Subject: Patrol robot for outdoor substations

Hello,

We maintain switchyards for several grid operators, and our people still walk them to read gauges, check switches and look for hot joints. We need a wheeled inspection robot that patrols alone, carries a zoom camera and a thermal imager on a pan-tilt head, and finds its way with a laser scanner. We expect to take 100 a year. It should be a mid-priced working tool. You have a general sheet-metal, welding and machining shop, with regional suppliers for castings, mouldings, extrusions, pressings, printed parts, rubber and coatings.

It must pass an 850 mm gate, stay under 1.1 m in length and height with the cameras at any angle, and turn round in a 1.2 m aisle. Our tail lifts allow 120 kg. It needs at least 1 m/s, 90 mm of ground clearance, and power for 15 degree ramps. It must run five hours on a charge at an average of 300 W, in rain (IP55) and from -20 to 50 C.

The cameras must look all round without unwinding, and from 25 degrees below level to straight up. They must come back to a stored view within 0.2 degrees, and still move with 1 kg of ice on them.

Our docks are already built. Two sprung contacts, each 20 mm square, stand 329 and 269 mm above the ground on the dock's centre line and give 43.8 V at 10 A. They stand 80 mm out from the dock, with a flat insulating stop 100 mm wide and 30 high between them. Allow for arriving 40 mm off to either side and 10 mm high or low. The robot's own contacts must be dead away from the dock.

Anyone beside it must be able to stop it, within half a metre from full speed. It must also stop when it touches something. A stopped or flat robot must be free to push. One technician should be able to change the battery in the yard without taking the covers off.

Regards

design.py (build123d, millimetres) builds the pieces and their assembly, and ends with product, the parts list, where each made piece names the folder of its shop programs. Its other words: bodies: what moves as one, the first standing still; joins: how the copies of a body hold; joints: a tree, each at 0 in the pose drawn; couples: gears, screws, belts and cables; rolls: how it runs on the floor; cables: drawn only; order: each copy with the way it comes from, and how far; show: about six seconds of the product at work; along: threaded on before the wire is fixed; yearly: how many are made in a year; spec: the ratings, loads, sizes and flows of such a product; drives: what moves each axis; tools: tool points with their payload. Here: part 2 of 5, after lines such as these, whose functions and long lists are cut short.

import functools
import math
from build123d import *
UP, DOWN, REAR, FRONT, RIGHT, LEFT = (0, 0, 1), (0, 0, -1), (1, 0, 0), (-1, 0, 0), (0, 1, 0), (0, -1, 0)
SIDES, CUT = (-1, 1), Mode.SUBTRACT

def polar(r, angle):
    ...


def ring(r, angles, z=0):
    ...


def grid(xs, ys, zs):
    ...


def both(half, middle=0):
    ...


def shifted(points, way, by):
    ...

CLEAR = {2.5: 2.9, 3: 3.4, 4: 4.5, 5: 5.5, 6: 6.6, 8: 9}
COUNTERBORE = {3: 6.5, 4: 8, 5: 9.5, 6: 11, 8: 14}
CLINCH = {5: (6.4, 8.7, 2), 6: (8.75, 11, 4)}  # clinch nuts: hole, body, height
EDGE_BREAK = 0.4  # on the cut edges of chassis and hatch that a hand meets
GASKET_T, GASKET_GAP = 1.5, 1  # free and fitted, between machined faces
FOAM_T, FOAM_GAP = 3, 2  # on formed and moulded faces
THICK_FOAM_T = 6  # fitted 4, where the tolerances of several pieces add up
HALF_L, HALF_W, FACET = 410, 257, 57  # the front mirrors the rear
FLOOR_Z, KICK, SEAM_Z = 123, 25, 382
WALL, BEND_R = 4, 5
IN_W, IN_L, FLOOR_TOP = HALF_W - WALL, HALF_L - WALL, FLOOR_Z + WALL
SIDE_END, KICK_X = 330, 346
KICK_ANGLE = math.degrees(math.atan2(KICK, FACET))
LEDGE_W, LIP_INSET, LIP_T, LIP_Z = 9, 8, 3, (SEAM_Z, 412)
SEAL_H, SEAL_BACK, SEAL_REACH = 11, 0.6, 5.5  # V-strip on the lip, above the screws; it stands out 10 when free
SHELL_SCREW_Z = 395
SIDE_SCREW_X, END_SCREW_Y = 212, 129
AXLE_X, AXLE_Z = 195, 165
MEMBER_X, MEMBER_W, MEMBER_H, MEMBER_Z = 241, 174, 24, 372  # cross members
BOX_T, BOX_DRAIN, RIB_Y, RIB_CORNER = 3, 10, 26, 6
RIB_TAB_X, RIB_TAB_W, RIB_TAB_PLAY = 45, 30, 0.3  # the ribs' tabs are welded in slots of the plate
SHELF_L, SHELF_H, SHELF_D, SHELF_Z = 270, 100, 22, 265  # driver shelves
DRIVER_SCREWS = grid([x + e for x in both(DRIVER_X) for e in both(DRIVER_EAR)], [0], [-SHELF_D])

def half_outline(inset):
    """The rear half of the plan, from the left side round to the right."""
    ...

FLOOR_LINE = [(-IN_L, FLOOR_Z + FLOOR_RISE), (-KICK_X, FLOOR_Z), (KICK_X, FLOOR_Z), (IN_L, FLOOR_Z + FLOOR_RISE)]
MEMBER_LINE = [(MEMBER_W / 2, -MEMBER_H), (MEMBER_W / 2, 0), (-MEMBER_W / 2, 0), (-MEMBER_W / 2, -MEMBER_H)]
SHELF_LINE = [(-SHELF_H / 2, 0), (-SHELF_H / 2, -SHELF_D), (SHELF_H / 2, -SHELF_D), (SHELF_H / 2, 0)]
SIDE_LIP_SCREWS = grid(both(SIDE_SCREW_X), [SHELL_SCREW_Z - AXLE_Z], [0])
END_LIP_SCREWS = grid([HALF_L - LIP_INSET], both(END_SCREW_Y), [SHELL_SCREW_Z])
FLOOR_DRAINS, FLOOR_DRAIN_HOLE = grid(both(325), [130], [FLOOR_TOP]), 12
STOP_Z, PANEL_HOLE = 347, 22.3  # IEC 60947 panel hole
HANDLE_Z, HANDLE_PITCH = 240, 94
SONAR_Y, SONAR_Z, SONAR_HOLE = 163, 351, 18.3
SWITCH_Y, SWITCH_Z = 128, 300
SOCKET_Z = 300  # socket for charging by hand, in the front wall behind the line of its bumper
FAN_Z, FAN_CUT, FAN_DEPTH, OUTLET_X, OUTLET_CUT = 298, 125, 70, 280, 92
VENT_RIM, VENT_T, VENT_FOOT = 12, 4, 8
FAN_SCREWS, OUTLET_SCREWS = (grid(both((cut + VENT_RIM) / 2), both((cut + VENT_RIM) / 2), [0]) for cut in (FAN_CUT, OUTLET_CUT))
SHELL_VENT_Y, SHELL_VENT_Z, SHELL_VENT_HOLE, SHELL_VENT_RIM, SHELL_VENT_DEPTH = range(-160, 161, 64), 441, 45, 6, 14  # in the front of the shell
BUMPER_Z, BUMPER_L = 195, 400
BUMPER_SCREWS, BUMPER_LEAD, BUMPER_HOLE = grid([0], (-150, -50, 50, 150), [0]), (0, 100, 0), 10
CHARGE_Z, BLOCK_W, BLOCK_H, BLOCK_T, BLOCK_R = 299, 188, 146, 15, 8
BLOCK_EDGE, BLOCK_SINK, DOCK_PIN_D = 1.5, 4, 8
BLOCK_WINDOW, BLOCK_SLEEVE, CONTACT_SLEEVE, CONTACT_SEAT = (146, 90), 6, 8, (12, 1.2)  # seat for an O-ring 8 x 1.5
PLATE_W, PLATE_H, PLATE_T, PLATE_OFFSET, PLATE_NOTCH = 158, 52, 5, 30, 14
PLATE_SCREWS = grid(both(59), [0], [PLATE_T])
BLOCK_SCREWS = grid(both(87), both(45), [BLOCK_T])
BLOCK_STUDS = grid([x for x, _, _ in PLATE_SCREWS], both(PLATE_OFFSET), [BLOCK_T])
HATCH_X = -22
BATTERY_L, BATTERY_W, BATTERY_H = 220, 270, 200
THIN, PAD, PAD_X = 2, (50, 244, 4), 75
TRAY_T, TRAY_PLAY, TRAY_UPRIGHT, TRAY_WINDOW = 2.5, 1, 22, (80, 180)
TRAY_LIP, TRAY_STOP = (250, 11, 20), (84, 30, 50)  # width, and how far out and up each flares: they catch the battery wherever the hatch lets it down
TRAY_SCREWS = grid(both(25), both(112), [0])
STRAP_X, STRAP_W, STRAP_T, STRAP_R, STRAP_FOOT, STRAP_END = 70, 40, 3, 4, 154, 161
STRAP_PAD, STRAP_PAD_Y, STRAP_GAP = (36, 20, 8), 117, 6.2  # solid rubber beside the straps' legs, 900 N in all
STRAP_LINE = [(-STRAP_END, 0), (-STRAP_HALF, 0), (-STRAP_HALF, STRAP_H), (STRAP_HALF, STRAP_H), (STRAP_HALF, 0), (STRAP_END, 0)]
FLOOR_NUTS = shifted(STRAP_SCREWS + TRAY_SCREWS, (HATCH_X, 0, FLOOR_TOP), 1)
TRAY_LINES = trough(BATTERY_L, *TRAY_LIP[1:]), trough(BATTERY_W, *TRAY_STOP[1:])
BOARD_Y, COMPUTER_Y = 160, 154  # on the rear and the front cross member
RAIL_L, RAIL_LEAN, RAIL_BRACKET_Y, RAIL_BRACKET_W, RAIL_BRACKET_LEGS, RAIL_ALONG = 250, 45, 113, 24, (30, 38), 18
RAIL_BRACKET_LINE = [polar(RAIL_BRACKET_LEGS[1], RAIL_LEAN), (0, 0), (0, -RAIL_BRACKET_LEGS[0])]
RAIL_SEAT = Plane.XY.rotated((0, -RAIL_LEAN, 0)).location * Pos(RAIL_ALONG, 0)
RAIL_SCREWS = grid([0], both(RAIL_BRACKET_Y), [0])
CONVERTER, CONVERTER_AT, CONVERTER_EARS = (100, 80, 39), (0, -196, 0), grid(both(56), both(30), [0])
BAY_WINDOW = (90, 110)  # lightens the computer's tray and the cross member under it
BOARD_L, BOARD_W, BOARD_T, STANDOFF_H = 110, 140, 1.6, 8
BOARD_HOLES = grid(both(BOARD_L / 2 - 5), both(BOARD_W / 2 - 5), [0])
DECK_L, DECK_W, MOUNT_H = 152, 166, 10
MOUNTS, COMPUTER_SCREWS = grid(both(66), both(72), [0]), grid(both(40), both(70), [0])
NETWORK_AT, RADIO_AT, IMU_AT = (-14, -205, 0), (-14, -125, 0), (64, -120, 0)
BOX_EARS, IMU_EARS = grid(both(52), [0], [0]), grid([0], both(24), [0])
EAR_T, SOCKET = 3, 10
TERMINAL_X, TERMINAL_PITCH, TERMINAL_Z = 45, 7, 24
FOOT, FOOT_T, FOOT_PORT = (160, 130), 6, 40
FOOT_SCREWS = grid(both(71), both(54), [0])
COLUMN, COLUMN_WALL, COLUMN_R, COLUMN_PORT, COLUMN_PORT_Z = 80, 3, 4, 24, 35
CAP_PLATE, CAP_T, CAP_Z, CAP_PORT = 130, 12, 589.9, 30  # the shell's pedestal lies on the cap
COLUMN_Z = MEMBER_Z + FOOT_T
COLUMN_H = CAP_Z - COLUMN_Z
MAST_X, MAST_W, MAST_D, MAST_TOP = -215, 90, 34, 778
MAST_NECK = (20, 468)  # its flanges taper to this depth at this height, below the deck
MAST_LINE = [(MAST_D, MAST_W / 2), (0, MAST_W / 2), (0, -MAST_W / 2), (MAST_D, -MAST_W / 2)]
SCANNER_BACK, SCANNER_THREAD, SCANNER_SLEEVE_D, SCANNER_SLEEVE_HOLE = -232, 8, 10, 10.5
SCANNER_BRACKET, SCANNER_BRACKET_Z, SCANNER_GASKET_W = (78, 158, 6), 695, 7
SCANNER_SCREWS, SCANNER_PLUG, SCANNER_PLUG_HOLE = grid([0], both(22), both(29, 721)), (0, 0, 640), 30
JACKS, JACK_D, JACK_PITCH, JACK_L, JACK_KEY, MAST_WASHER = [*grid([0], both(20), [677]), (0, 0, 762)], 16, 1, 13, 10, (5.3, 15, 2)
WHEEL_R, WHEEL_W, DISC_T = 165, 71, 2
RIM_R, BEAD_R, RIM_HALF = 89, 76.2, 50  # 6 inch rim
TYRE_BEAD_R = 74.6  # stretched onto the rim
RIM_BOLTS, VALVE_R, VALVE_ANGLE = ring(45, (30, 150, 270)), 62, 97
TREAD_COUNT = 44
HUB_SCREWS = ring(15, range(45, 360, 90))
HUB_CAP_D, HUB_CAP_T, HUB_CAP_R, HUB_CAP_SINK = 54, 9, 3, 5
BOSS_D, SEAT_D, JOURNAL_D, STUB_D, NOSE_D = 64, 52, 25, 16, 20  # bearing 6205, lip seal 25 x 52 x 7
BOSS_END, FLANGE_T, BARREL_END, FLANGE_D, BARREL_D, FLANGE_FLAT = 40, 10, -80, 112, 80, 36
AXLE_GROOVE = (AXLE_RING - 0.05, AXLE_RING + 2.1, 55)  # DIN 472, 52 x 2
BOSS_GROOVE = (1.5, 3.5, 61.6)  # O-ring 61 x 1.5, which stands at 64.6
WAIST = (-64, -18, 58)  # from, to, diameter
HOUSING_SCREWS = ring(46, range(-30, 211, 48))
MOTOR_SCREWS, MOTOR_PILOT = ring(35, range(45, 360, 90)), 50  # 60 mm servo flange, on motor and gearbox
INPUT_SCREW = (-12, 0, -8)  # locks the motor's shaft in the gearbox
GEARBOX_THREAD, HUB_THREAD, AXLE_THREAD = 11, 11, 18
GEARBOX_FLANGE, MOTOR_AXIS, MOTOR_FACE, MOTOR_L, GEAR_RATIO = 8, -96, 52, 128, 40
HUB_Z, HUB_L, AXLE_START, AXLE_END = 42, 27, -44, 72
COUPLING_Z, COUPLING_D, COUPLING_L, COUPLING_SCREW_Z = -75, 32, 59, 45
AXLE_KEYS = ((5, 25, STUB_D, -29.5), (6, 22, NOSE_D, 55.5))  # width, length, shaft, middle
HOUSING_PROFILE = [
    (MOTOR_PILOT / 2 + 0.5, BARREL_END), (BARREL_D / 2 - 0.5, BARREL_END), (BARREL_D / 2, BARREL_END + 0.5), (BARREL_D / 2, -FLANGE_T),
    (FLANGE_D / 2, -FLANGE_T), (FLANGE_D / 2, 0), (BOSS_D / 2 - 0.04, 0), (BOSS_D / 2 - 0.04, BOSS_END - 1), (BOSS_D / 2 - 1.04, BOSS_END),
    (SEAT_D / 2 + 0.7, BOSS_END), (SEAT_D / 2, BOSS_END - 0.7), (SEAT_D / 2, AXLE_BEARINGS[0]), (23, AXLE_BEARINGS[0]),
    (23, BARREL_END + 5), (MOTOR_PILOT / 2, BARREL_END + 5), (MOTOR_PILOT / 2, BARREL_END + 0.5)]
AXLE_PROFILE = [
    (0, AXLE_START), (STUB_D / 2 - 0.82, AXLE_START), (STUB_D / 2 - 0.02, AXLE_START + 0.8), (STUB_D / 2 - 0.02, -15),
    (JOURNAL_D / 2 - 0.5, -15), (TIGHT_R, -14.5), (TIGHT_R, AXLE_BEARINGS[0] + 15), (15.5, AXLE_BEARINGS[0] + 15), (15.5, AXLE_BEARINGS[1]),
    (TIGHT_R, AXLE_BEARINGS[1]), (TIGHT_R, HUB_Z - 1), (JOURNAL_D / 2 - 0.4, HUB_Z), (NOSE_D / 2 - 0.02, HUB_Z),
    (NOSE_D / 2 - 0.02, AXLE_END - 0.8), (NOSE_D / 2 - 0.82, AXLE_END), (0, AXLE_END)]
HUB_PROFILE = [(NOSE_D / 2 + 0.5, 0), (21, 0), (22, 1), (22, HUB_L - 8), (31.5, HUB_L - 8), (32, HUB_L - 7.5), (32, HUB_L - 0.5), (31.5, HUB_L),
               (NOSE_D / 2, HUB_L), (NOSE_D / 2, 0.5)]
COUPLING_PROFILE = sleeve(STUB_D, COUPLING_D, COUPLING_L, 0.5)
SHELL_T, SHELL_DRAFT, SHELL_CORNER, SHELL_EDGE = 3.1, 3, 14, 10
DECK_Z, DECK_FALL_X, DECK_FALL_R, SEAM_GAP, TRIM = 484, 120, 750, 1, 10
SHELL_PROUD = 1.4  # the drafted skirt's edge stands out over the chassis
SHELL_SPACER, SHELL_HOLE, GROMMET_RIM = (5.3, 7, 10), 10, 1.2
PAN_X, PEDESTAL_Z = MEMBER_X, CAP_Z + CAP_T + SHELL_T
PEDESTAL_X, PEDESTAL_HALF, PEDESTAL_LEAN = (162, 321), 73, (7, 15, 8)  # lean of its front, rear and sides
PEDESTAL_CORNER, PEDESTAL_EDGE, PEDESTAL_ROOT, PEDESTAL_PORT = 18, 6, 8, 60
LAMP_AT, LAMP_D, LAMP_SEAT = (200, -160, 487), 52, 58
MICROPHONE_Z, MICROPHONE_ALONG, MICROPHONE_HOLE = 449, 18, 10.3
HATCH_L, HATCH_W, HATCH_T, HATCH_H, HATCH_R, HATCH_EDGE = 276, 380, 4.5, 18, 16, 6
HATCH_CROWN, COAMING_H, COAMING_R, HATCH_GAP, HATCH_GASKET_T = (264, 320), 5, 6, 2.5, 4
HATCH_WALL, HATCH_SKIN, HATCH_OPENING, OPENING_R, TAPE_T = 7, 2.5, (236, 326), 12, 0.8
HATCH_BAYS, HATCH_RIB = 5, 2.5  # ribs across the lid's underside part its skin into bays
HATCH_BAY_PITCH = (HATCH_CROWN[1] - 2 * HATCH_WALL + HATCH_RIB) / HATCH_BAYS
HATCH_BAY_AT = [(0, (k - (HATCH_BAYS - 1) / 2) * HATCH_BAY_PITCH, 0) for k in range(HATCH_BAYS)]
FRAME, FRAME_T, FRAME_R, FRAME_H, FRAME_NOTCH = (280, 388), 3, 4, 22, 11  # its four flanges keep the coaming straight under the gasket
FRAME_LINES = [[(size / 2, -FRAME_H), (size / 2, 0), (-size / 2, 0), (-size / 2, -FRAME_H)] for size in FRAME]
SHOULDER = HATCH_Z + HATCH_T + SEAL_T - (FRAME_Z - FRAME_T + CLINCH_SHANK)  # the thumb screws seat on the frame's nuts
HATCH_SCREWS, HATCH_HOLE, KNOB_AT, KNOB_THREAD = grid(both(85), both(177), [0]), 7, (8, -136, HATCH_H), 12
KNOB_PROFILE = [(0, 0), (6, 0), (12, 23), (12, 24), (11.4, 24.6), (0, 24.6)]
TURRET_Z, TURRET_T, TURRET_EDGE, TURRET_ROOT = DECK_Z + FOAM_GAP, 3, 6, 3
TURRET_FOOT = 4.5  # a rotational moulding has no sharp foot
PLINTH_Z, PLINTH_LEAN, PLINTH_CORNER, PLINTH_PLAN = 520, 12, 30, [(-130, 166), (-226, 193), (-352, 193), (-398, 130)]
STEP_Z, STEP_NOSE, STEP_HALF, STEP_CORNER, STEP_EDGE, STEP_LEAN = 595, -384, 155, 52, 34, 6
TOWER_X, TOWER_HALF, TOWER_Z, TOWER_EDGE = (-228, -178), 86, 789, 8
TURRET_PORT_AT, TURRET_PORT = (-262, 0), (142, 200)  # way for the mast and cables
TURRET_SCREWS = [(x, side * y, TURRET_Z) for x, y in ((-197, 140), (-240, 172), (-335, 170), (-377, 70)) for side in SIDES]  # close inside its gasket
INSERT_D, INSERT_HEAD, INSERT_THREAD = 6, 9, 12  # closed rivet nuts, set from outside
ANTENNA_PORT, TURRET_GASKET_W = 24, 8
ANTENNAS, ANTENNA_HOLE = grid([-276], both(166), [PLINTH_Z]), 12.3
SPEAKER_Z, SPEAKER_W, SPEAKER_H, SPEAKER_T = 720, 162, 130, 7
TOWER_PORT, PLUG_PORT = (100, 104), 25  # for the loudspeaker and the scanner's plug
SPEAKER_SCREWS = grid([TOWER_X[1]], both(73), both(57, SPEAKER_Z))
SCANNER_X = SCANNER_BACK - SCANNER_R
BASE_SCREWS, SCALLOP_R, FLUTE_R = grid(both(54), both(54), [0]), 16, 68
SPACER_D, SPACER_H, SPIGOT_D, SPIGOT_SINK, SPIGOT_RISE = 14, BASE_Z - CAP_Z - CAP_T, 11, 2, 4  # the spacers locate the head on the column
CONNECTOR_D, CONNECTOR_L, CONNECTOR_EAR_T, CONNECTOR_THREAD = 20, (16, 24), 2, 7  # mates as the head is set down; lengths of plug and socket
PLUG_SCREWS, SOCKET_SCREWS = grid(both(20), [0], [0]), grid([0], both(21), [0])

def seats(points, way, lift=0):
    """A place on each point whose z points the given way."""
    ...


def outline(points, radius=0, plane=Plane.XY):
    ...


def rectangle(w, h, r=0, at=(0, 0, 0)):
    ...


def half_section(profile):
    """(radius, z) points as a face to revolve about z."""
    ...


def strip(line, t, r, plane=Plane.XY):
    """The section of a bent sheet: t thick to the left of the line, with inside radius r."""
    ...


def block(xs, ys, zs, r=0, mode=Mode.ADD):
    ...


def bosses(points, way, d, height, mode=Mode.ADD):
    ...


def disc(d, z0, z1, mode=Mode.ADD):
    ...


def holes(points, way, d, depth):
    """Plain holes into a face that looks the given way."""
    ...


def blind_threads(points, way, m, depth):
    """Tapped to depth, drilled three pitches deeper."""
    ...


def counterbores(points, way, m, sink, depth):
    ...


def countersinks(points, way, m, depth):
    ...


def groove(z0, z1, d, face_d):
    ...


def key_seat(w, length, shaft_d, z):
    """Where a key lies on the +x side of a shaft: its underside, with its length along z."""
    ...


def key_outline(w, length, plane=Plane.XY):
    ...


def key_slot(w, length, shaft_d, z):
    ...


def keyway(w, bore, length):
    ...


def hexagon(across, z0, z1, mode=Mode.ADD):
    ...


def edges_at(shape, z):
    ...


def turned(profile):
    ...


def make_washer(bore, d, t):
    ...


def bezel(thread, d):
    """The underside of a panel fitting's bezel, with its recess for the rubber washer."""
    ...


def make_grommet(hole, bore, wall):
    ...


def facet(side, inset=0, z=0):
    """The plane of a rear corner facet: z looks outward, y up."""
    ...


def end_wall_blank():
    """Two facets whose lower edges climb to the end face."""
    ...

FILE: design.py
def end_wall_rims(wall):
    """The upper and the lower edge of the blank's outside."""
    outside = [f for f in wall.faces() if abs(f.normal_at().Z) < 0.01 and f.normal_at().dot(f.center()) > 0]
    edges = [e for f in outside for e in f.edges() if abs((e % 0.5).Z) < 0.9]
    return [e for e in edges if e.center().Z > AXLE_Z], [e for e in edges if e.center().Z < AXLE_Z]


def end_wall():
    """What both end walls share: broken edges, and the holes for handles, stop buttons, sonars and bumper."""
    with BuildPart() as part:
        add(end_wall_blank())
        upper_rim, lower_rim = end_wall_rims(part)
        chamfer(upper_rim + lower_rim, EDGE_BREAK)
        for side in SIDES:
            holes([facet(side).from_local_coords((0, z)) for z in both(HANDLE_PITCH / 2, HANDLE_Z)], facet(side).z_dir, CLEAR[6], WALL)
            holes([facet(side).from_local_coords((0, STOP_Z))], facet(side).z_dir, PANEL_HOLE, WALL)
        holes(grid([HALF_L], both(SONAR_Y), [SONAR_Z]), REAR, SONAR_HOLE, WALL)
        holes([(HALF_L, y, BUMPER_Z) for _, y, _ in BUMPER_SCREWS], REAR, CLEAR[6], WALL)
        holes([(HALF_L, BUMPER_LEAD[1], BUMPER_Z)], REAR, BUMPER_HOLE, WALL)
    return part.part


BLOCK_PLANE = Plane((HALF_L + GASKET_GAP, 0, CHARGE_Z), x_dir=RIGHT, z_dir=REAR)
BLOCK_THREADS = [(HALF_L, x, CHARGE_Z + y) for x, y, _ in BLOCK_SCREWS]


def make_rear_wall():
    with BuildPart() as part:
        add(end_wall())
        extrude(BLOCK_PLANE * rectangle(*BLOCK_WINDOW, 8), -2 * WALL, mode=CUT)
        holes(BLOCK_THREADS, REAR, 4, WALL)
        holes([(HALF_L, SWITCH_Y, SWITCH_Z)], REAR, PANEL_HOLE, WALL)
    return part.part


FAN_PLANE, OUTLET_PLANE = Plane((HALF_L, 0, FAN_Z), x_dir=RIGHT, z_dir=REAR), Plane((OUTLET_X, 0, FLOOR_Z), x_dir=RIGHT, z_dir=DOWN)
FAN_THREADS, OUTLET_THREADS = ([tuple(plane.from_local_coords(p)) for p in screws] for plane, screws in ((FAN_PLANE, FAN_SCREWS), (OUTLET_PLANE, OUTLET_SCREWS)))


def make_front_wall():
    with BuildPart() as part:
        add(end_wall())
        holes([(HALF_L, SWITCH_Y, SOCKET_Z)], REAR, PANEL_HOLE, WALL)
        extrude(FAN_PLANE * rectangle(FAN_CUT, FAN_CUT, 4), -WALL, mode=CUT)
        holes(FAN_THREADS, REAR, 4, WALL)
    return part.part


def make_floor():
    corner, slant = IN_L - FACET, math.cos(math.radians(KICK_ANGLE))
    with BuildPart() as part:
        extrude(strip(FLOOR_LINE, WALL, BEND_R, Plane.XZ), IN_W, both=True)
        for end in SIDES:
            ramp = Plane((end * KICK_X, 0, FLOOR_Z), x_dir=(end * FACET, 0, KICK), z_dir=(-end * KICK, 0, FACET))
            start, stop = (corner - KICK_X) / slant, (IN_L - KICK_X) / slant
            for side in SIDES:
                extrude(outline([(start, side * IN_W), (stop, side * IN_W), (stop, side * (IN_W - FACET))], plane=ramp), WALL + 1, both=True, mode=CUT)
        holes(FLOOR_NUTS, UP, CLINCH[6][0], WALL)
        holes(FLOOR_DRAINS, UP, FLOOR_DRAIN_HOLE, WALL)
        extrude(OUTLET_PLANE * rectangle(OUTLET_CUT, OUTLET_CUT, 4), -WALL, mode=CUT)
        holes(OUTLET_THREADS, DOWN, 4, WALL)
    return part.part


def make_ledge():
    with BuildPart() as part:
        with BuildSketch():
            add(plan(WALL, BEND_R))
            add(plan(WALL + LEDGE_W, BEND_R), mode=CUT)
        extrude(amount=LIP_T)
    return part.part


def make_side_lip():
    with BuildPart() as part:
        with BuildSketch(), Locations((0, sum(LIP_Z) / 2 - AXLE_Z)):
            Rectangle(2 * SIDE_END, LIP_Z[1] - LIP_Z[0])
        extrude(amount=-LIP_T)
        holes(SIDE_LIP_SCREWS, UP, CLINCH[5][0], LIP_T)
    return part.part


def make_end_lip():
    with BuildPart() as part:
        extrude(strip(half_outline(LIP_INSET), LIP_T, BEND_R, Plane.XY.offset(LIP_Z[0])), LIP_Z[1] - LIP_Z[0])
        holes(END_LIP_SCREWS, REAR, CLINCH[5][0], LIP_T)
    return part.part


def cross_member():
    with BuildPart() as part:
        extrude(strip(MEMBER_LINE, WALL, BEND_R, Plane.XZ), IN_W, both=True)
        holes(FOOT_SCREWS, UP, CLINCH[6][0], WALL)
        holes([(0, 0, 0)], UP, FOOT_PORT, WALL)
    return part.part


BOARD_POSTS, CONVERTER_THREADS = shifted(BOARD_HOLES, RIGHT, BOARD_Y), shifted(CONVERTER_EARS, CONVERTER_AT, 1)
FRONT_THREADS = [*shifted(MOUNTS, RIGHT, COMPUTER_Y), *shifted(BOX_EARS, NETWORK_AT, 1), *shifted(BOX_EARS, RADIO_AT, 1), *shifted(IMU_EARS, IMU_AT, 1)]


def make_rear_cross_member():
    with BuildPart() as part:
        add(cross_member())
        holes(CONVERTER_THREADS, UP, 4, WALL)
        holes(BOARD_POSTS, UP, 3, WALL)
    return part.part


def make_front_cross_member():
    with BuildPart() as part:
        add(cross_member())
        holes(FRONT_THREADS, UP, 4, WALL)
        extrude(rectangle(*BAY_WINDOW, 10, (0, COMPUTER_Y, 0)), -WALL, mode=CUT)
    return part.part


def make_box_plate():
    with BuildPart() as part:
        extrude(rectangle(MEMBER_W - 2 * WALL, 2 * IN_W), BOX_T)
        holes(grid([0], (-IN_W / 2, 0, IN_W / 2), [0]), DOWN, BOX_DRAIN, BOX_T)
        for x, y, _ in grid(both(RIB_TAB_X), both(RIB_Y), [0]):
            block(both((RIB_TAB_W + RIB_TAB_PLAY) / 2, x), both((BOX_T + RIB_TAB_PLAY) / 2, y), (0, BOX_T), mode=CUT)
    return part.part


def make_box_rib():
    """y runs up from the member's top."""
    half, low = MEMBER_W / 2 - WALL, BOX_T - MEMBER_H
    end = [(half, low), (half, -WALL - RIB_CORNER), (half - RIB_CORNER, -WALL)]
    with BuildPart() as part:
        extrude(outline(end + [(-x, y) for x, y in reversed(end)]), BOX_T)
        for x in both(RIB_TAB_X):
            block(both(RIB_TAB_W / 2, x), (-MEMBER_H, low), (0, BOX_T))
    return part.part


def make_driver_shelf():
    with BuildPart() as part:
        extrude(strip(SHELF_LINE, WALL, BEND_R, Plane.YZ), SHELF_L / 2, both=True)
        holes(DRIVER_SCREWS, DOWN, 4, WALL)
    return part.part


RAIL_THREAD = tuple(RAIL_SEAT.position), tuple(Plane(RAIL_SEAT).z_dir)


def make_rail_bracket():
    with BuildPart() as part:
        extrude(strip(RAIL_BRACKET_LINE, WALL, BEND_R, Plane.XZ), RAIL_BRACKET_W / 2, both=True)
        holes(RAIL_THREAD[:1], RAIL_THREAD[1], 4, WALL)
    return part.part


def make_battery_tray():
    with BuildPart() as part:
        for line, plane, (width, _, _) in zip(TRAY_LINES, (Plane.XZ, Plane.YZ), (TRAY_LIP, TRAY_STOP)):
            extrude(strip(line, TRAY_T, TRAY_T, plane), width / 2, both=True)
        extrude(rectangle(*TRAY_WINDOW, 10), TRAY_T, mode=CUT)
        holes(TRAY_SCREWS, DOWN, CLEAR[6], TRAY_T)
    return part.part


def make_battery_strap():
    with BuildPart() as part:
        extrude(strip(STRAP_LINE, STRAP_T, STRAP_R, Plane.YZ), STRAP_W / 2, both=True)
        holes(grid([0], both(STRAP_FOOT), [0]), DOWN, CLEAR[6], STRAP_T)
    return part.part


def make_battery_pad():
    with BuildPart() as part:
        extrude(rectangle(*PAD[:2], 6), PAD[2])
    return part.part


def make_strap_pad():
    with BuildPart() as part:
        extrude(rectangle(*STRAP_PAD[:2], 2), STRAP_PAD[2])
    return part.part


def make_computer_tray():
    with BuildPart() as part:
        extrude(rectangle(DECK_L, DECK_W, 6), WALL)
        extrude(rectangle(*BAY_WINDOW, 10), WALL, mode=CUT)
        holes(MOUNTS, DOWN, CLEAR[4], WALL)
        holes(COMPUTER_SCREWS, DOWN, 4, WALL)
    return part.part


def make_foot_plate():
    with BuildPart() as part:
        extrude(rectangle(*FOOT, 10), FOOT_T)
        holes(FOOT_SCREWS, DOWN, CLEAR[6], FOOT_T)
        disc(FOOT_PORT / 2, 0, FOOT_T, CUT)  # drains the column
    return part.part


def make_column_tube():
    with BuildPart() as part:
        with BuildSketch():
            RectangleRounded(COLUMN, COLUMN, COLUMN_R)
            RectangleRounded(COLUMN - 2 * COLUMN_WALL, COLUMN - 2 * COLUMN_WALL, COLUMN_R - COLUMN_WALL, mode=CUT)
        extrude(amount=COLUMN_H)
        holes([(0, COLUMN / 2, COLUMN_PORT_Z)], RIGHT, COLUMN_PORT, COLUMN)
    return part.part


def make_column_cap():
    with BuildPart() as part:
        extrude(rectangle(CAP_PLATE, CAP_PLATE, 12), CAP_T)
        holes(BASE_SCREWS, DOWN, 8, CAP_T)
        holes(shifted(BASE_SCREWS, UP, CAP_T), UP, SPIGOT_D, SPIGOT_SINK)
        disc(CAP_PORT, 0, CAP_T, CUT)
        blind_threads(shifted(SOCKET_SCREWS, UP, CAP_T), UP, 3, CONNECTOR_THREAD)
    return part.part


def make_scanner_mast():
    with BuildPart() as part:
        extrude(strip(MAST_LINE, WALL, BEND_R, Plane.XY.offset(COLUMN_Z)), MAST_TOP - COLUMN_Z)
        neck, z = MAST_NECK
        extrude(outline([(MAST_D, COLUMN_Z), (MAST_D, MAST_TOP), (neck, MAST_TOP), (neck, z)], plane=Plane.XZ), MAST_W, both=True, mode=CUT)
        holes(JACKS, FRONT, JACK_D, WALL)
        holes([SCANNER_PLUG], FRONT, SCANNER_PLUG_HOLE, WALL)
    return part.part


def on_bracket(points):
    return [(y, z - SCANNER_BRACKET_Z, SCANNER_BRACKET[2]) for _, y, z in points]


def make_scanner_bracket():
    """Backs the tower's wall under the whole of the scanner's gasket."""
    w, h, t = SCANNER_BRACKET
    with BuildPart() as part:
        extrude(rectangle(w, h, OPENING_R), t)
        countersinks(on_bracket(SCANNER_SCREWS), UP, 6, t)
        holes(on_bracket(JACKS), UP, 5, t)
        holes(on_bracket([SCANNER_PLUG]), UP, SCANNER_PLUG_HOLE, t)
    return part.part


def make_jack_screw():
    with BuildPart() as part:
        disc(JACK_D, -JACK_L, 0)
        hexagon(JACK_KEY, -JACK_L, 0, CUT)
    return part.part


# ================================================================ fittings in the end walls
def make_charging_block():
    with BuildPart() as part:
        extrude(rectangle(BLOCK_W, BLOCK_H, BLOCK_R), BLOCK_T)
        chamfer(edges_at(part, BLOCK_T), BLOCK_EDGE)
        holes(BLOCK_SCREWS, UP, COUNTERBORE[4], BLOCK_SINK)
        holes(BLOCK_SCREWS, UP, BLOCK_SLEEVE + 0.2, BLOCK_T)
        holes(BLOCK_STUDS, UP, *CONTACT_SEAT)
        holes(BLOCK_STUDS, UP, CONTACT_SLEEVE + 0.2, BLOCK_T)
        disc(DOCK_PIN_D, 0, BLOCK_T, CUT)
    return part.part


def make_block_gasket():
    with BuildPart() as part:
        extrude(rectangle(BLOCK_W - 1, BLOCK_H - 1, BLOCK_R), GASKET_T)
        extrude(rectangle(*BLOCK_WINDOW, 8), GASKET_T, mode=CUT)
        holes([(x, y, 0) for x, y, _ in BLOCK_SCREWS], DOWN, BLOCK_SLEEVE, GASKET_T)
    return part.part


def make_charging_plate():
    with BuildPart() as part:
        with BuildSketch():
            RectangleRounded(PLATE_W, PLATE_H, 4)
            with Locations((0, -PLATE_OFFSET)):
                Circle(PLATE_NOTCH / 2 + 2, mode=CUT)
        extrude(amount=PLATE_T)
        countersinks(PLATE_SCREWS, UP, 5, PLATE_T)
    return part.part


def make_dock_pin():
    return turned([(0, -12), (3.2, -12), (3.2, 0), (4, 0), (4, BLOCK_T), (5.5, BLOCK_T), (5.5, BLOCK_T + 4), (2.5, BLOCK_T + 4), (2.5, BLOCK_T + 6), (1.2, BLOCK_T + 7), (0, BLOCK_T + 7)])


def make_ring_lug():
    with BuildPart() as part:
        disc(10, 0, 1)
        block((0, 13), both(3), (0, 1))
        bosses([(10, 0, 3)], REAR, 6, 10)
        disc(5.3, 0, 1, CUT)
    return part.part


def make_stop_button():
    return turned([(0, -42), (10, -42), (10, -16), (11, -16), *bezel(22, 29), (14.5, 9), (11, 10), (11, 15), (0, 15)])


def make_stop_mushroom():
    with BuildPart() as part:
        revolve(half_section([(0, 15), (13, 15), (20, 18), (20, 25), (12, 27), (0, 27.5)]), Axis.Z)
        fillet(edges_at(part, 25), 2)
    return part.part


def make_panel_fitting(thread, head, proud, length, face):
    """A round sonar, switch, socket or plug that a nut holds in a panel; face is the diameter of its sunken middle."""
    a, b = thread / 2, head / 2
    return turned([(0, -length), (a, -length), *bezel(thread, head), (b, proud - 1.5), (b - 1.5, proud), (face / 2 + 1, proud), (face / 2 + 1, proud - 1.5),
                   (face / 2, proud - 1.5), (face / 2, proud - 0.5), (0, proud - 0.5)])


def make_handle():
    with BuildPart() as part:
        extrude(outline([(-56, 0), (56, 0), (56, 7), (36, 33), (-36, 33), (-56, 7)], 2, Plane.YZ), 10, both=True)
        extrude(outline([(-38, -9), (38, -9), (33, 27), (-33, 27)], 4, Plane.YZ), 10, both=True, mode=CUT)
        counterbores(grid([0], both(HANDLE_PITCH / 2), [33]), UP, 6, 27, 33)
    return part.part


def make_bumper():
    with BuildPart() as part:
        with BuildSketch(Plane.XZ):
            with BuildLine():
                Polyline((44, -19), (0, -23), (0, 23), (24, 23))
                Spline((24, 23), (48, 16), (62, -3), (57, -16), (44, -19), tangents=((1, 0), (-1, -0.1)))
            make_face()
        extrude(amount=BUMPER_L / 2, both=True)
        fillet([e for e in part.edges() if abs(e.center().Y) > BUMPER_L / 2 - 1 and e.center().X > 1], 3)
        holes(BUMPER_SCREWS, FRONT, 6, 14)
        bosses([BUMPER_LEAD], FRONT, BUMPER_HOLE + 0.8, 8)  # its rubber nipple, drawn unsqueezed
    return part.part


def vent_frame(cut, screws, depth):
    """What fan and outlet share: a flange whose four feet seat on the wall through its gasket, and a body behind the cut-out."""
    with BuildPart() as part:
        block(both(cut / 2 + VENT_RIM), both(cut / 2 + VENT_RIM), (GASKET_GAP, VENT_T), 6)
        block(both(cut / 2 - 1), both(cut / 2 - 1), (-depth, GASKET_GAP), 4)
        bosses(screws, UP, VENT_FOOT, GASKET_GAP)
        holes(screws, DOWN, CLEAR[4], VENT_T)
    return part.part


def make_filter_fan():
    half = FAN_CUT / 2
    with BuildPart() as part:
        add(vent_frame(FAN_CUT, FAN_SCREWS, FAN_DEPTH))
        extrude(outline([(-half, VENT_T), (half, VENT_T), (half - 20, 28), (-half, 28)], plane=Plane.YZ), half, both=True)  # rain hood, open below
        block(both(half - 2), (-half, half - 22), (VENT_T, 26), mode=CUT)
        holes([(0, 0, -FAN_DEPTH)], DOWN, FAN_CUT - 8, 38)
    return part.part


def make_outlet_filter():
    with BuildPart() as part:
        add(vent_frame(OUTLET_CUT, OUTLET_SCREWS, 18))
        with Locations((0, 0, VENT_T)), GridLocations(1, 10, 1, 8):
            Box(OUTLET_CUT - 12, 6, 8, mode=CUT)
    return part.part


def vent_gasket(cut, screws):
    outside = cut + 2 * VENT_RIM + 2
    with BuildPart() as part:
        extrude(rectangle(outside, outside, 6), GASKET_T)
        extrude(rectangle(cut, cut, 4), GASKET_T, mode=CUT)
        holes(screws, DOWN, VENT_FOOT, GASKET_T)
    return part.part


def make_fan_gasket():
    return vent_gasket(FAN_CUT, FAN_SCREWS)


def make_vent_gasket():
    return vent_gasket(OUTLET_CUT, OUTLET_SCREWS)


def make_shell_vent():
    """Louvres that shed rain, over a filter mat; four catches snap in behind the skirt."""
    r, face, play = SHELL_VENT_HOLE / 2, FOAM_GAP + VENT_T, 0.3
    with BuildPart() as louvres:
        for y in range(-18, 14, 7):
            extrude(outline([(y, face), (y + 5, face), (y + 8, FOAM_GAP + 0.5), (y + 3, FOAM_GAP + 0.5)], plane=Plane.YZ), r, both=True)
        disc(SHELL_VENT_HOLE - 3, 0, face, Mode.INTERSECT)
    with BuildPart() as part:
        disc(SHELL_VENT_HOLE + 2 * SHELL_VENT_RIM, FOAM_GAP, face)
        chamfer(edges_at(part, face), 2)
        disc(2 * (r - play), FOAM_GAP - SHELL_VENT_DEPTH, FOAM_GAP)
        add(louvres.part, mode=CUT)
        for angle in range(0, 360, 90):
            extrude(Rot(0, 0, angle) * outline([(r - 1, -SHELL_T), (r + 0.6, -SHELL_T), (r - 1, -SHELL_T - 6)], plane=Plane.YZ), 2.5, both=True)
    return part.part


def make_shell_vent_gasket():
    return make_washer(SHELL_VENT_HOLE, SHELL_VENT_HOLE + 2 * SHELL_VENT_RIM - 1, FOAM_T)


def make_floor_drain():
    with BuildPart() as part:
        add(make_grommet(FLOOR_DRAIN_HOLE, 6, WALL))
        extrude(outline([(-4, -WALL - 1.5), (4, -WALL - 1.5), (0.6, -WALL - 12), (-0.6, -WALL - 12)], plane=Plane.XZ), 4, both=True)  # its lips
    return part.part


# ================================================================ battery and electrics
def make_battery():
    with BuildPart() as part:
        block(both(BATTERY_L / 2), both(BATTERY_W / 2), (0, BATTERY_H), 8)
        block(both(15), (-110, -60), (BATTERY_H, BATTERY_H + 20), 3)
        block(both(10), (70, 90), (BATTERY_H, BATTERY_H + 14), 3)
        block(both(9), both(50), (BATTERY_H, BATTERY_H + 26), 4)
        block(both(9), both(40), (BATTERY_H, BATTERY_H + 19), mode=CUT)
    return part.part


def make_case(length, width, height, ears, sockets, fins=0):
    """A finned or plain box with plain cubes for sockets, on a base with screw ears."""
    reach = [max(size / 2, *(abs(p[k]) + 6 for p in ears)) for k, size in enumerate((length, width))]
    with BuildPart() as part:
        block(both(reach[0]), both(reach[1]), (0, EAR_T), 2)
        block(both(length / 2), both(width / 2), (0, height), 2)
        if fins:
            with GridLocations(length / (fins + 1), 1, fins, 1), Locations((0, 0, height)):
                Box(length / (fins + 1) / 2, width, 14, mode=CUT)
        with Locations(sockets):
            Box(SOCKET, SOCKET, SOCKET)
        holes(ears, DOWN, CLEAR[4], EAR_T)
    return part.part


def make_rubber_mount():
    with BuildPart() as part:
        disc(15, 0, MOUNT_H)
        disc(4, -6, 0)
        holes([(0, 0, MOUNT_H)], UP, 4, 5)
    return part.part


def make_standoff():
    with BuildPart() as part:
        hexagon(5.5, 0, STANDOFF_H)
        disc(3, -6, 0)
        holes([(0, 0, STANDOFF_H)], UP, 3, 6)
    return part.part


def make_din_rail():
    """Top-hat rail 35 x 7.5, EN 60715."""
    with BuildPart() as part:
        extrude(strip([(-17.5, 6.5), (-13.5, 6.5), (-13.5, 0), (13.5, 0), (13.5, 6.5), (17.5, 6.5)], 1, 0.5, Plane.XZ), RAIL_L / 2, both=True)
        holes(RAIL_SCREWS, DOWN, CLEAR[4], 1)
    return part.part


def terminals(width, end):
    count = width // TERMINAL_PITCH
    return grid([end * TERMINAL_X], [(k - (count - 1) / 2) * TERMINAL_PITCH for k in range(count)], [TERMINAL_Z])


def make_rail_module(width, knob=0):
    """A modular case to DIN 43880, with its hooks under the rail's edges; wires enter at its ends."""
    half = [(17.5, 7.5), (17.5, 6.5), (16.8, 6.5), (17.8, 4), (TERMINAL_X, 4), (TERMINAL_X, 48), (22.5, 48), (22.5, 64)]
    with BuildPart() as part:
        extrude(outline(half + [(-x, z) for x, z in reversed(half)], plane=Plane.XZ), width / 2, both=True)
        if knob:
            disc(knob, 64, 70)
        for end in SIDES:
            holes(terminals(width, end), (end, 0, 0), 5, 6)
    return part.part


def make_power_board():
    with BuildPart() as part:
        extrude(rectangle(BOARD_L, BOARD_W, 3), BOARD_T)
        holes(BOARD_HOLES, DOWN, 3.2, BOARD_T)
    return part.part


# ================================================================ wheel drive
def make_bearing_housing():
    with BuildPart() as part:
        revolve(half_section(HOUSING_PROFILE), Axis.Z)
        groove(*AXLE_GROOVE, SEAT_D - 1)
        groove(*BOSS_GROOVE, BOSS_D + 1)
        groove(*WAIST, BARREL_D + 1)
        block(both(FLANGE_D), (-FLANGE_D, -FLANGE_FLAT), (BARREL_END, 0), mode=CUT)
        holes(HOUSING_SCREWS, UP, 6, FLANGE_T)
        blind_threads(shifted(MOTOR_SCREWS, UP, BARREL_END), DOWN, 5, GEARBOX_THREAD)
    return part.part


def make_axle():
    with BuildPart() as part:
        revolve(half_section(AXLE_PROFILE), Axis.Z)
        for key in AXLE_KEYS:
            key_slot(*key)
        blind_threads([(0, 0, AXLE_END)], UP, 8, AXLE_THREAD)
    return part.part


def make_coupling():
    with BuildPart() as part:
        revolve(half_section(COUPLING_PROFILE), Axis.Z)
        keyway(5, STUB_D, COUPLING_L)
        holes([(0, COUPLING_D / 2, COUPLING_SCREW_Z)], RIGHT, 5, COUPLING_D / 2)
    return part.part


def make_wheel_hub():
    with BuildPart() as part:
        revolve(half_section(HUB_PROFILE), Axis.Z)
        keyway(6, NOSE_D, HUB_L)
        blind_threads(shifted(HUB_SCREWS, UP, HUB_L), UP, 5, HUB_THREAD)
    return part.part


def make_hub_cap():
    with BuildPart() as part:
        disc(HUB_CAP_D, 0, HUB_CAP_T)
        fillet(edges_at(part, HUB_CAP_T), HUB_CAP_R)
        counterbores(shifted(HUB_SCREWS, UP, HUB_CAP_T), UP, 5, HUB_CAP_SINK, HUB_CAP_T)
        counterbores([(0, 0, HUB_CAP_T)], UP, 8, HUB_CAP_SINK, HUB_CAP_T)
    return part.part

def make_rim_half(valve):
    """One pressing of the split rim; z runs from the wheel's middle."""
    line = [(NOSE_D / 2 + 0.05, 0), (62, 0), (65, 17), (71, 22), (72, 29), (BEAD_R, 33), (BEAD_R, 44), (RIM_R - 3, 45), (RIM_R + 1, RIM_HALF)]
    with BuildPart() as part:
        revolve(strip(line, DISC_T, 2, Plane.XZ), Axis.Z)
        holes(HUB_SCREWS, DOWN, CLEAR[5], DISC_T)
        holes(RIM_BOLTS, DOWN, CLEAR[8], DISC_T)
        if valve:
            add(VALVE * Solid.make_cylinder(4.2, 20, Plane.XY.offset(-8)), mode=CUT)
    return part.part


VALVE = Plane((*polar(VALVE_R, VALVE_ANGLE), 10), z_dir=(*polar(-1, VALVE_ANGLE), 0.7)).location


def make_valve():
    return turned([(0, -4), (4.2, -4), (4.2, 8), (3.6, 10), (3.6, 14), (4.2, 14), (4.2, 23), (3, 24), (0, 24)])


def make_tyre():
    """13 x 5.00-6 with a stud tread and shoulder lugs."""
    with BuildPart() as part:
        with BuildSketch(Plane.XZ):
            with BuildLine() as half:
                Polyline((154, 0), (151, 20), (141, 37), (121, 48), (100, 45), (86, 35), (TYRE_BEAD_R, 35), (TYRE_BEAD_R, 41), (80, 44.2), (87, 45.1), (91, 49))
                ThreePointArc((91, 49), (110, 55), (129, 53))
                Polyline((129, 53), (130, 54.2), (132, 53.6), (133, 51.6), (147.5, 41), (156.5, 25), (160, 9), (160, 0))
                mirror(half.line, Plane.XZ)
            make_face()
        revolve(axis=Axis.Z)
        stud = outline([(-9.5, 0), (-4, -7.5), (4, -7.5), (9.5, 0), (4, 7.5), (-4, 7.5)]).face()
        studs = [Solid.extrude(Plane((r, 0, z), x_dir=RIGHT, z_dir=(1, 0, z / 110)) * stud, Vector(-7, 0, -7 * z / 110)).rotate(Axis.Z, turn)
                 for r, z, turn in ((WHEEL_R, 0, 0), (163.8, 17, 180 / TREAD_COUNT), (163.8, -17, 180 / TREAD_COUNT))]
        lug = [(154, 26), (161, 27), (157.5, 37), (149, 46), (138, 51), (137, 46), (145, 40)]
        lugs = [Solid.extrude(outline([(r, side * z) for r, z in lug], plane=Plane.XZ.offset(7)).face(), Vector(0, 14, 0)) for side in SIDES]
        with PolarLocations(0, TREAD_COUNT):
            add(studs + lugs)
    return part.part


MOTOR_PLANE = Plane((0, MOTOR_FACE, MOTOR_AXIS), x_dir=REAR, z_dir=RIGHT)  # on the gearbox; the motor stands upright


def make_gearbox_case():
    with BuildPart() as part:
        block(both(31), both(31), (-GEARBOX_FLANGE, 0), 4)
        disc(MOTOR_PILOT - 0.02, 0, 4)
        disc(59, MOTOR_AXIS - 30, 0)
        bosses([(0, 0, MOTOR_AXIS)], RIGHT, 38, MOTOR_FACE)
        extrude(MOTOR_PLANE * rectangle(60, 60, 4), -12)
        holes(MOTOR_SCREWS, UP, CLEAR[5], GEARBOX_FLANGE)
        holes([MOTOR_PLANE.from_local_coords(p) for p in MOTOR_SCREWS], RIGHT, 5, 12)
        holes([MOTOR_PLANE.origin], RIGHT, MOTOR_PILOT, 4)
        holes([MOTOR_PLANE.origin], RIGHT, 24.1, MOTOR_FACE - 8)
        bosses([MOTOR_PLANE.from_local_coords((0, 0, INPUT_SCREW[2]))], FRONT, 5, 31, CUT)
        disc(STUB_D + 0.1, MOTOR_AXIS - 15, 4, CUT)
        disc(44.2, -45.1, -14.9, CUT)
    return part.part


def make_gearbox_output():
    with BuildPart() as part:
        disc(STUB_D - 0.02, MOTOR_AXIS - 14, 35)
        disc(44, -45, -15)
        extrude(key_outline(5, 25, key_seat(5, 25, STUB_D, 19.5)), 5)
    return part.part


def make_gearbox_input():
    with BuildPart() as part:
        disc(24, 9 - MOTOR_FACE, -5)
        disc(14, -30, -5, CUT)
        block((0, 9.3), both(2.5), (-30, -5), mode=CUT)
        holes([INPUT_SCREW], FRONT, 4, 12)
    return part.part


def make_wheel_motor():
    with BuildPart() as part:
        block(both(30), both(30), (0, MOTOR_L), 4)
        for angle in range(45, 360, 90):
            extrude(Rot(0, 0, angle) * rectangle(20, 24, 3, (39.5, 0, GEARBOX_FLANGE)), MOTOR_L, mode=CUT)
        disc(MOTOR_PILOT - 0.02, -3, 0)
        for z in (46, 78, 112):  # plugs: brake, phases, encoder
            block(both(9), (-42, -30), both(8, z), 2)
        holes(MOTOR_SCREWS, DOWN, CLEAR[5], GEARBOX_FLANGE)
        disc(14.1, -3, 110, CUT)
        disc(33, 14.9, 70.1, CUT)
    return part.part


def make_wheel_rotor():
    with BuildPart() as part:
        disc(14, -30, 108)
        disc(32, 15, 70)
        extrude(key_outline(5, 20, key_seat(5, 20, 14, -18)), 5)
    return part.part


# ================================================================ shell, hatch and turret
def plan(inset, radius):
    half = half_outline(inset)[1:-1]
    return outline(half + [(-x, -y) for x, y in half], radius)


def pedestal_section(z, t):
    front, rear, side = ((PEDESTAL_Z - z) * math.tan(a) - t / math.cos(a) for a in map(math.radians, PEDESTAL_LEAN))
    x0, x1 = PEDESTAL_X[0] - front, PEDESTAL_X[1] + rear
    return rectangle(x1 - x0, 2 * (PEDESTAL_HALF + side), PEDESTAL_CORNER - t, ((x0 + x1) / 2, 0, z))


def raised(part, top, t):
    """A flat seat on the deck, with a 45 degree flank that is rounded at top and root."""
    extrude(top, 18, dir=DOWN, taper=-45)
    seat = min(part.faces(), key=lambda f: (f.center() - top.center()).length)
    flanks = [f for f in part.faces() if f != seat and any(e in seat.edges() for e in f.edges())]
    fillet([e for f in flanks for e in f.edges() if e.bounding_box().max.Z < top.center().Z - 1], COAMING_R + t)
    fillet(edges_at(part, top.center().Z), COAMING_R - t)


@functools.cache
def shell_body(t):
    """The shell as a solid before it is trimmed, t inside its outer skin."""
    low, r, slid = SEAM_Z - TRIM, DECK_FALL_R - t, t * math.tan(math.radians(22.5))
    fallen = (HALF_L + 20, DECK_Z - DECK_FALL_R + math.sqrt(r ** 2 - (HALF_L + 20 - DECK_FALL_X) ** 2))
    with BuildPart() as part:
        extrude(Pos(0, 0, low) * plan(t + skirt(low), SHELL_CORNER - t), DECK_Z + 10 - low, taper=SHELL_DRAFT)
        with BuildSketch(Plane.XZ):
            with BuildLine():
                Polyline((DECK_FALL_X, DECK_Z - t), (-fallen[0], DECK_Z - t), (-fallen[0], low), (fallen[0], low), fallen)
                RadiusArc(fallen, (DECK_FALL_X, DECK_Z - t), -r)
            make_face()
        extrude(amount=HALF_L, both=True, mode=Mode.INTERSECT)
        deck = [f for f in part.faces() if f.normal_at().Z > 0.7]
        fillet([e for f in deck for e in f.edges() if sum(e in g.edges() for g in deck) == 1], SHELL_EDGE - t)
        loft([pedestal_section(z, t) for z in (SEAM_Z + 30, PEDESTAL_Z - t)], ruled=True)
        fillet(edges_at(part, PEDESTAL_Z - t), PEDESTAL_EDGE - t)
        root = BoundBox.from_topo_ds(pedestal_section(SEAM_Z, t).wrapped)
        fillet([e for e in part.edges() if (b := e.bounding_box()).min.X > root.min.X and b.max.X < root.max.X and b.min.Y > root.min.Y and b.max.Y < root.max.Y
                and SEAM_Z < b.min.Z and b.max.Z < DECK_Z + 1], PEDESTAL_ROOT + t)
        raised(part, rectangle(HATCH_L + 4 - 2 * slid, HATCH_W + 4 - 2 * slid, 14 - slid, (HATCH_X, 0, DECK_Z + COAMING_H - t)).face(), t)
        raised(part, Face(Wire.make_circle(LAMP_SEAT / 2 - slid, Plane(LAMP_AT).offset(-t))), t)
    return part.part


def skirt(z):
    """How far the drafted skirt lies inside the chassis' outline at this height."""
    return (z - SEAM_Z) * math.tan(math.radians(SHELL_DRAFT)) - SHELL_PROUD


def leaning(x, y):
    """The outward normal of the skirt that faces (x, y)."""
    return (Vector(x, y, 0).normalized() + Vector(0, 0, math.tan(math.radians(SHELL_DRAFT)))).normalized()


SHELL_SCREWS = [(grid(both(SIDE_SCREW_X), [s * (HALF_W - skirt(SHELL_SCREW_Z))], [SHELL_SCREW_Z]), (0, s, 0)) for s in SIDES]
SHELL_SCREWS += [(grid([s * (HALF_L - skirt(SHELL_SCREW_Z))], both(END_SCREW_Y), [SHELL_SCREW_Z]), (s, 0, 0)) for s in (1, -1)]
MICROPHONE = Plane(facet(1, skirt(MICROPHONE_Z)).from_local_coords((MICROPHONE_ALONG, MICROPHONE_Z)).rotate(Axis.Z, 180), z_dir=leaning(-1, -1))
SHELL_VENTS = [Plane((skirt(SHELL_VENT_Z) - HALF_L, y, SHELL_VENT_Z), x_dir=LEFT, z_dir=leaning(-1, 0)) for y in SHELL_VENT_Y]
DECK_HOLES = [([(PAN_X + x, y, PEDESTAL_Z) for x, y, _ in BASE_SCREWS], 18), ([(PAN_X, 0, PEDESTAL_Z)], PEDESTAL_PORT), ([LAMP_AT], PANEL_HOLE),
              ([(HATCH_X + x, y, DECK_Z + COAMING_H) for x, y, _ in HATCH_SCREWS], HATCH_HOLE), (shifted(TURRET_SCREWS, DOWN, FOAM_GAP), CLEAR[4])]


def make_shell():
    with BuildPart() as part:
        add(shell_body(0))
        add(shell_body(SHELL_T), mode=CUT)
        split(bisect_by=Plane.XY.offset(SEAM_Z + SEAM_GAP))
        extrude(rectangle(*HATCH_OPENING, OPENING_R, (HATCH_X, 0, DECK_Z + 10)), -20, mode=CUT)
        extrude(rectangle(*TURRET_PORT, OPENING_R, (*TURRET_PORT_AT, DECK_Z + 10)), -20, mode=CUT)
        for points, d in DECK_HOLES:
            holes(shifted(points, UP, 1), UP, d, SHELL_T + 2)
        for points, way in SHELL_SCREWS:
            holes(shifted(points, way, 1), way, SHELL_HOLE, SHELL_T + 2)
        holes([MICROPHONE.offset(1).origin], MICROPHONE.z_dir, MICROPHONE_HOLE, SHELL_T + 2)
        holes([plane.offset(1).origin for plane in SHELL_VENTS], SHELL_VENTS[0].z_dir, SHELL_VENT_HOLE, SHELL_T + 2)
    return part.part


def make_shell_grommet():
    a, b, c = SHELL_SPACER[1] / 2 - 0.1, SHELL_HOLE / 2, SHELL_HOLE / 2 + GROMMET_RIM
    return turned([(a, -SHELL_T - GROMMET_RIM), (c, -SHELL_T - GROMMET_RIM), (c, -SHELL_T), (b, -SHELL_T), (b, 0), (c, 0), (c, GROMMET_RIM), (a, GROMMET_RIM)])


def make_shell_seal():
    """A V-strip whose lip points down, so that the shell slides over it and spray presses it shut; drawn a little into the skirt."""
    # The lip follows a gap of 1.2 to 9 mm with 0.02 N/mm, too little to bend the skirt between its screws
    path = (Pos(0, 0, LIP_Z[1]) * plan(LIP_INSET, BEND_R + LIP_T)).face().outer_wire()
    section = [(0, 0), (2 * SEAL_BACK, 0), (SEAL_REACH, 1 - SEAL_H), (SEAL_REACH - SEAL_BACK, 1 - SEAL_H), (SEAL_BACK, -2), (SEAL_BACK, -SEAL_H), (0, -SEAL_H)]
    with BuildPart() as part:
        sweep(outline(section, plane=Plane.XZ.shift_origin((HALF_L - LIP_INSET, 0, LIP_Z[1]))), path)
    return part.part


def hatch_ring(thickness, margin):
    with BuildPart() as part:
        extrude(rectangle(HATCH_L - margin, HATCH_W - margin, 10), thickness)
        extrude(rectangle(*HATCH_OPENING, OPENING_R), thickness, mode=CUT)
        holes(HATCH_SCREWS, DOWN, HATCH_HOLE, thickness)
    return part.part


def make_hatch_frame():
    with BuildPart() as part:
        for line, plane, width in zip(FRAME_LINES, (Plane.XZ, Plane.YZ), reversed(FRAME)):
            extrude(strip(line, FRAME_T, FRAME_R, plane), width / 2 - FRAME_NOTCH, both=True)
        extrude(rectangle(*HATCH_OPENING, OPENING_R), -FRAME_T, mode=CUT)
        holes(HATCH_SCREWS, UP, CLINCH[5][0], FRAME_T)
    return part.part


def make_frame_tape():
    return hatch_ring(TAPE_T, 10)


def make_hatch_gasket():
    return hatch_ring(HATCH_GASKET_T, 2)


def hatch_crown():
    return rectangle(*HATCH_CROWN, HATCH_R)


def hatch_bay(at):
    return rectangle(HATCH_CROWN[0] - 2 * HATCH_WALL, HATCH_BAY_PITCH - HATCH_RIB, HATCH_R - HATCH_WALL, at)


def make_hatch():
    """The crown's wall is the beam that presses the gasket between the thumb screws; the ribs carry the skin from wall to wall."""
    with BuildPart() as part:
        extrude(rectangle(HATCH_L, HATCH_W, 8), HATCH_T)
        chamfer(edges_at(part, HATCH_T), EDGE_BREAK)
        extrude(hatch_crown(), HATCH_H)
        fillet(edges_at(part, HATCH_H), HATCH_EDGE)
        for at in HATCH_BAY_AT:
            extrude(hatch_bay(at), HATCH_H - HATCH_SKIN, mode=CUT)
        chamfer(edges_at(part, 0), EDGE_BREAK)
        holes(HATCH_SCREWS, DOWN, HATCH_HOLE, HATCH_T)
        holes([KNOB_AT], UP, CLEAR[5], HATCH_SKIN)
    return part.part


def make_hatch_knob():
    with BuildPart() as part:
        revolve(half_section(KNOB_PROFILE), Axis.Z)
        blind_threads([(0, 0, 0)], DOWN, 5, KNOB_THREAD)
    return part.part


def make_thumb_screw():
    with BuildPart() as part:
        revolve(half_section([(0, -SHOULDER - 7), (2.5, -SHOULDER - 7), (2.5, -SHOULDER), (3, -SHOULDER), (3, 0), (5.5, 0), (5.5, 5), (11, 5), (11, 13), (10, 14), (0, 14)]), Axis.Z)
        holes(ring(11.5, range(0, 360, 20), 14), UP, 2.2, 9)
    return part.part


def make_lamp_base():
    return turned([(0, -22), (11, -22), *bezel(22, LAMP_D - 5), (LAMP_D / 2, 1.5), (LAMP_D / 2, 11), (LAMP_D / 2 - 3, 11), (LAMP_D / 2 - 3, 14), (0, 14)])


def make_lamp_dome():
    with BuildPart() as part:
        Sphere(LAMP_D / 2 - 0.5, arc_size1=0, align=None)
        Sphere(LAMP_D / 2 - 2.5, arc_size1=0, align=None, mode=CUT)
    return part.part


@functools.cache
def turret_body(t):
    """Plinth, step and tower as one solid with a common back, t inside the outer skin."""
    back, foot = TOWER_X[1] - t, TURRET_Z + t
    sunk = lambda lean: t / math.cos(math.radians(lean)) + t * math.tan(math.radians(lean))
    with BuildSketch(Plane.XY.offset(foot)) as plinth:
        add(outline(PLINTH_PLAN + [(x, -y) for x, y in reversed(PLINTH_PLAN)], PLINTH_CORNER))
        if t:
            offset(amount=-sunk(PLINTH_LEAN))
    with BuildPart() as part:
        extrude(plinth.sketch, PLINTH_Z - t - foot, dir=UP, taper=PLINTH_LEAN)
        fillet(edges_at(part, PLINTH_Z - t), TURRET_EDGE + 1 - t)
        inset = sunk(STEP_LEAN)
        extrude(rectangle(-2 * (STEP_NOSE + inset), 2 * (STEP_HALF - inset), STEP_CORNER - inset, (0, 0, foot)), STEP_Z - t - foot, taper=STEP_LEAN)
        fillet(edges_at(part, STEP_Z - t), STEP_EDGE - t)
        block((TOWER_X[0] + t, 0), both(TOWER_HALF - t), (STEP_Z - 10, TOWER_Z - t), TOWER_EDGE + 1 - t)
        fillet(edges_at(part, TOWER_Z - t), TOWER_EDGE - t)
        split(bisect_by=Plane.YZ.offset(back), keep=Keep.BOTTOM)
        for z in (PLINTH_Z, STEP_Z):
            fillet([e for e in edges_at(part, z - t) if e.center().X < back - 1 and is_root(part.part, e)], TURRET_ROOT + t)
        fillet([e for e in part.faces().sort_by(Axis.X)[-1].edges() if e.center().Z > foot + 0.1], TURRET_EDGE - t)
        fillet(edges_at(part, foot), TURRET_FOOT - t)
    return part.part


def is_root(solid, edge):
    """Whether a wall rises from this edge of a ledge."""
    return any(edge in f.edges() and f.center().Z > edge.center().Z + 1 for f in solid.faces())


def tower_port():
    return Plane((TOWER_X[1], 0, SPEAKER_Z), x_dir=RIGHT, z_dir=REAR) * rectangle(*TOWER_PORT, OPENING_R)


PLUG_PORT_AT, SLEEVE_HOLES = (TOWER_X[0], *SCANNER_PLUG[1:]), shifted(SCANNER_SCREWS, REAR, TOWER_X[0])
INSERTS = seats(TURRET_SCREWS, DOWN) + seats(SPEAKER_SCREWS, REAR)


def make_turret():
    with BuildPart() as part:
        add(turret_body(0))
        add(turret_body(TURRET_T), mode=CUT)
        extrude(rectangle(*TURRET_PORT, OPENING_R, (*TURRET_PORT_AT, TURRET_Z)), TURRET_T, mode=CUT)
        extrude(tower_port(), -TURRET_T, mode=CUT)
        holes(SLEEVE_HOLES, FRONT, SCANNER_SLEEVE_HOLE, TURRET_T)
        holes([PLUG_PORT_AT], FRONT, PLUG_PORT, TURRET_T)
        holes(shifted(ANTENNAS, DOWN, PLINTH_Z - TURRET_Z), DOWN, ANTENNA_PORT, TURRET_T)
        holes(ANTENNAS, UP, ANTENNA_HOLE, TURRET_T)
        holes(TURRET_SCREWS, DOWN, INSERT_D, TURRET_T)
        holes(SPEAKER_SCREWS, REAR, INSERT_D, TURRET_T)
    return part.part


def make_turret_gasket():
    foot = Pos(0, 0, -TURRET_Z) * turret_body(0).faces().sort_by(Axis.Z)[0]
    with BuildPart() as part:
        extrude(foot, FOAM_T, dir=UP)
        extrude(Face(foot.outer_wire().offset_2d(-TURRET_GASKET_W)), FOAM_T, dir=UP, mode=CUT)
    return part.part


SPEAKER_HOLES = [(y, z - SPEAKER_Z, 0) for _, y, z in SPEAKER_SCREWS]


def make_speaker_gasket():
    with BuildPart() as part:
        extrude(rectangle(SPEAKER_W - 2, SPEAKER_H - 2, 10), FOAM_T)
        extrude(rectangle(*TOWER_PORT, OPENING_R), FOAM_T, mode=CUT)
        holes(SPEAKER_HOLES, DOWN, INSERT_HEAD, FOAM_T)
    return part.part


def make_scanner_gasket():
    (w, h, _), rim = SCANNER_BRACKET, SCANNER_GASKET_W
    with BuildPart() as part:
        extrude(rectangle(w, h, OPENING_R), THICK_FOAM_T)
        extrude(rectangle(w - 2 * rim, h - 2 * rim, OPENING_R - rim), THICK_FOAM_T, mode=CUT)
    return part.part


def make_insert():
    """As set. Its head reaches through the gasket, and is the screw's solid stop."""
    a, floor = INSERT_D / 2, FOAM_GAP - INSERT_THREAD
    return turned([(2, FOAM_GAP), (INSERT_HEAD / 2, FOAM_GAP), (INSERT_HEAD / 2, 0), (a, 0), (a, -TURRET_T), (a + 1.2, -TURRET_T), (a + 1.2, -TURRET_T - 1),
                   (a, -TURRET_T - 1.6), (a, floor - 1.5), (0, floor - 1.5), (0, floor), (2, floor)])


def make_antenna():
    return turned([(0, 20), (8, 20), (8, 92), (5.5, 98), (4.5, 158), (3, 160), (0, 160)])


def make_antenna_plug():
    with BuildPart() as part:
        revolve(half_section([(0, -16), (6, -16), *bezel(12, 18), (9, 5), (11.5, 5), (11.5, 17), (9, 20), (0, 20)]), Axis.Z)
        holes(ring(12.2, range(0, 360, 30), 20), UP, 3, 15)
        bosses([(0, 0, 11)], FRONT, 10, 17)  # cap of its surge arrester
    return part.part


def make_loudspeaker():
    with BuildPart() as part:
        extrude(rectangle(SPEAKER_W, SPEAKER_H, 11), SPEAKER_T)
        revolve(half_section([(0, SPEAKER_T), (65, SPEAKER_T), (62, 27), (58, 28), (56, 27), (0, 30)]), Axis.Z)
        revolve(half_section([(0, 0), (48, 0), (34, -14), (34, -28), (0, -28)]), Axis.Z)
        holes(SPEAKER_HOLES, DOWN, CLEAR[4], SPEAKER_T)
    return part.part


def scanner_hood():
    return outline([(SCANNER_X + x, z) for x, z in ((-94, 671), (10, 671), (32, 690), (32, 768), (-94, 768))], 14, Plane.XZ)
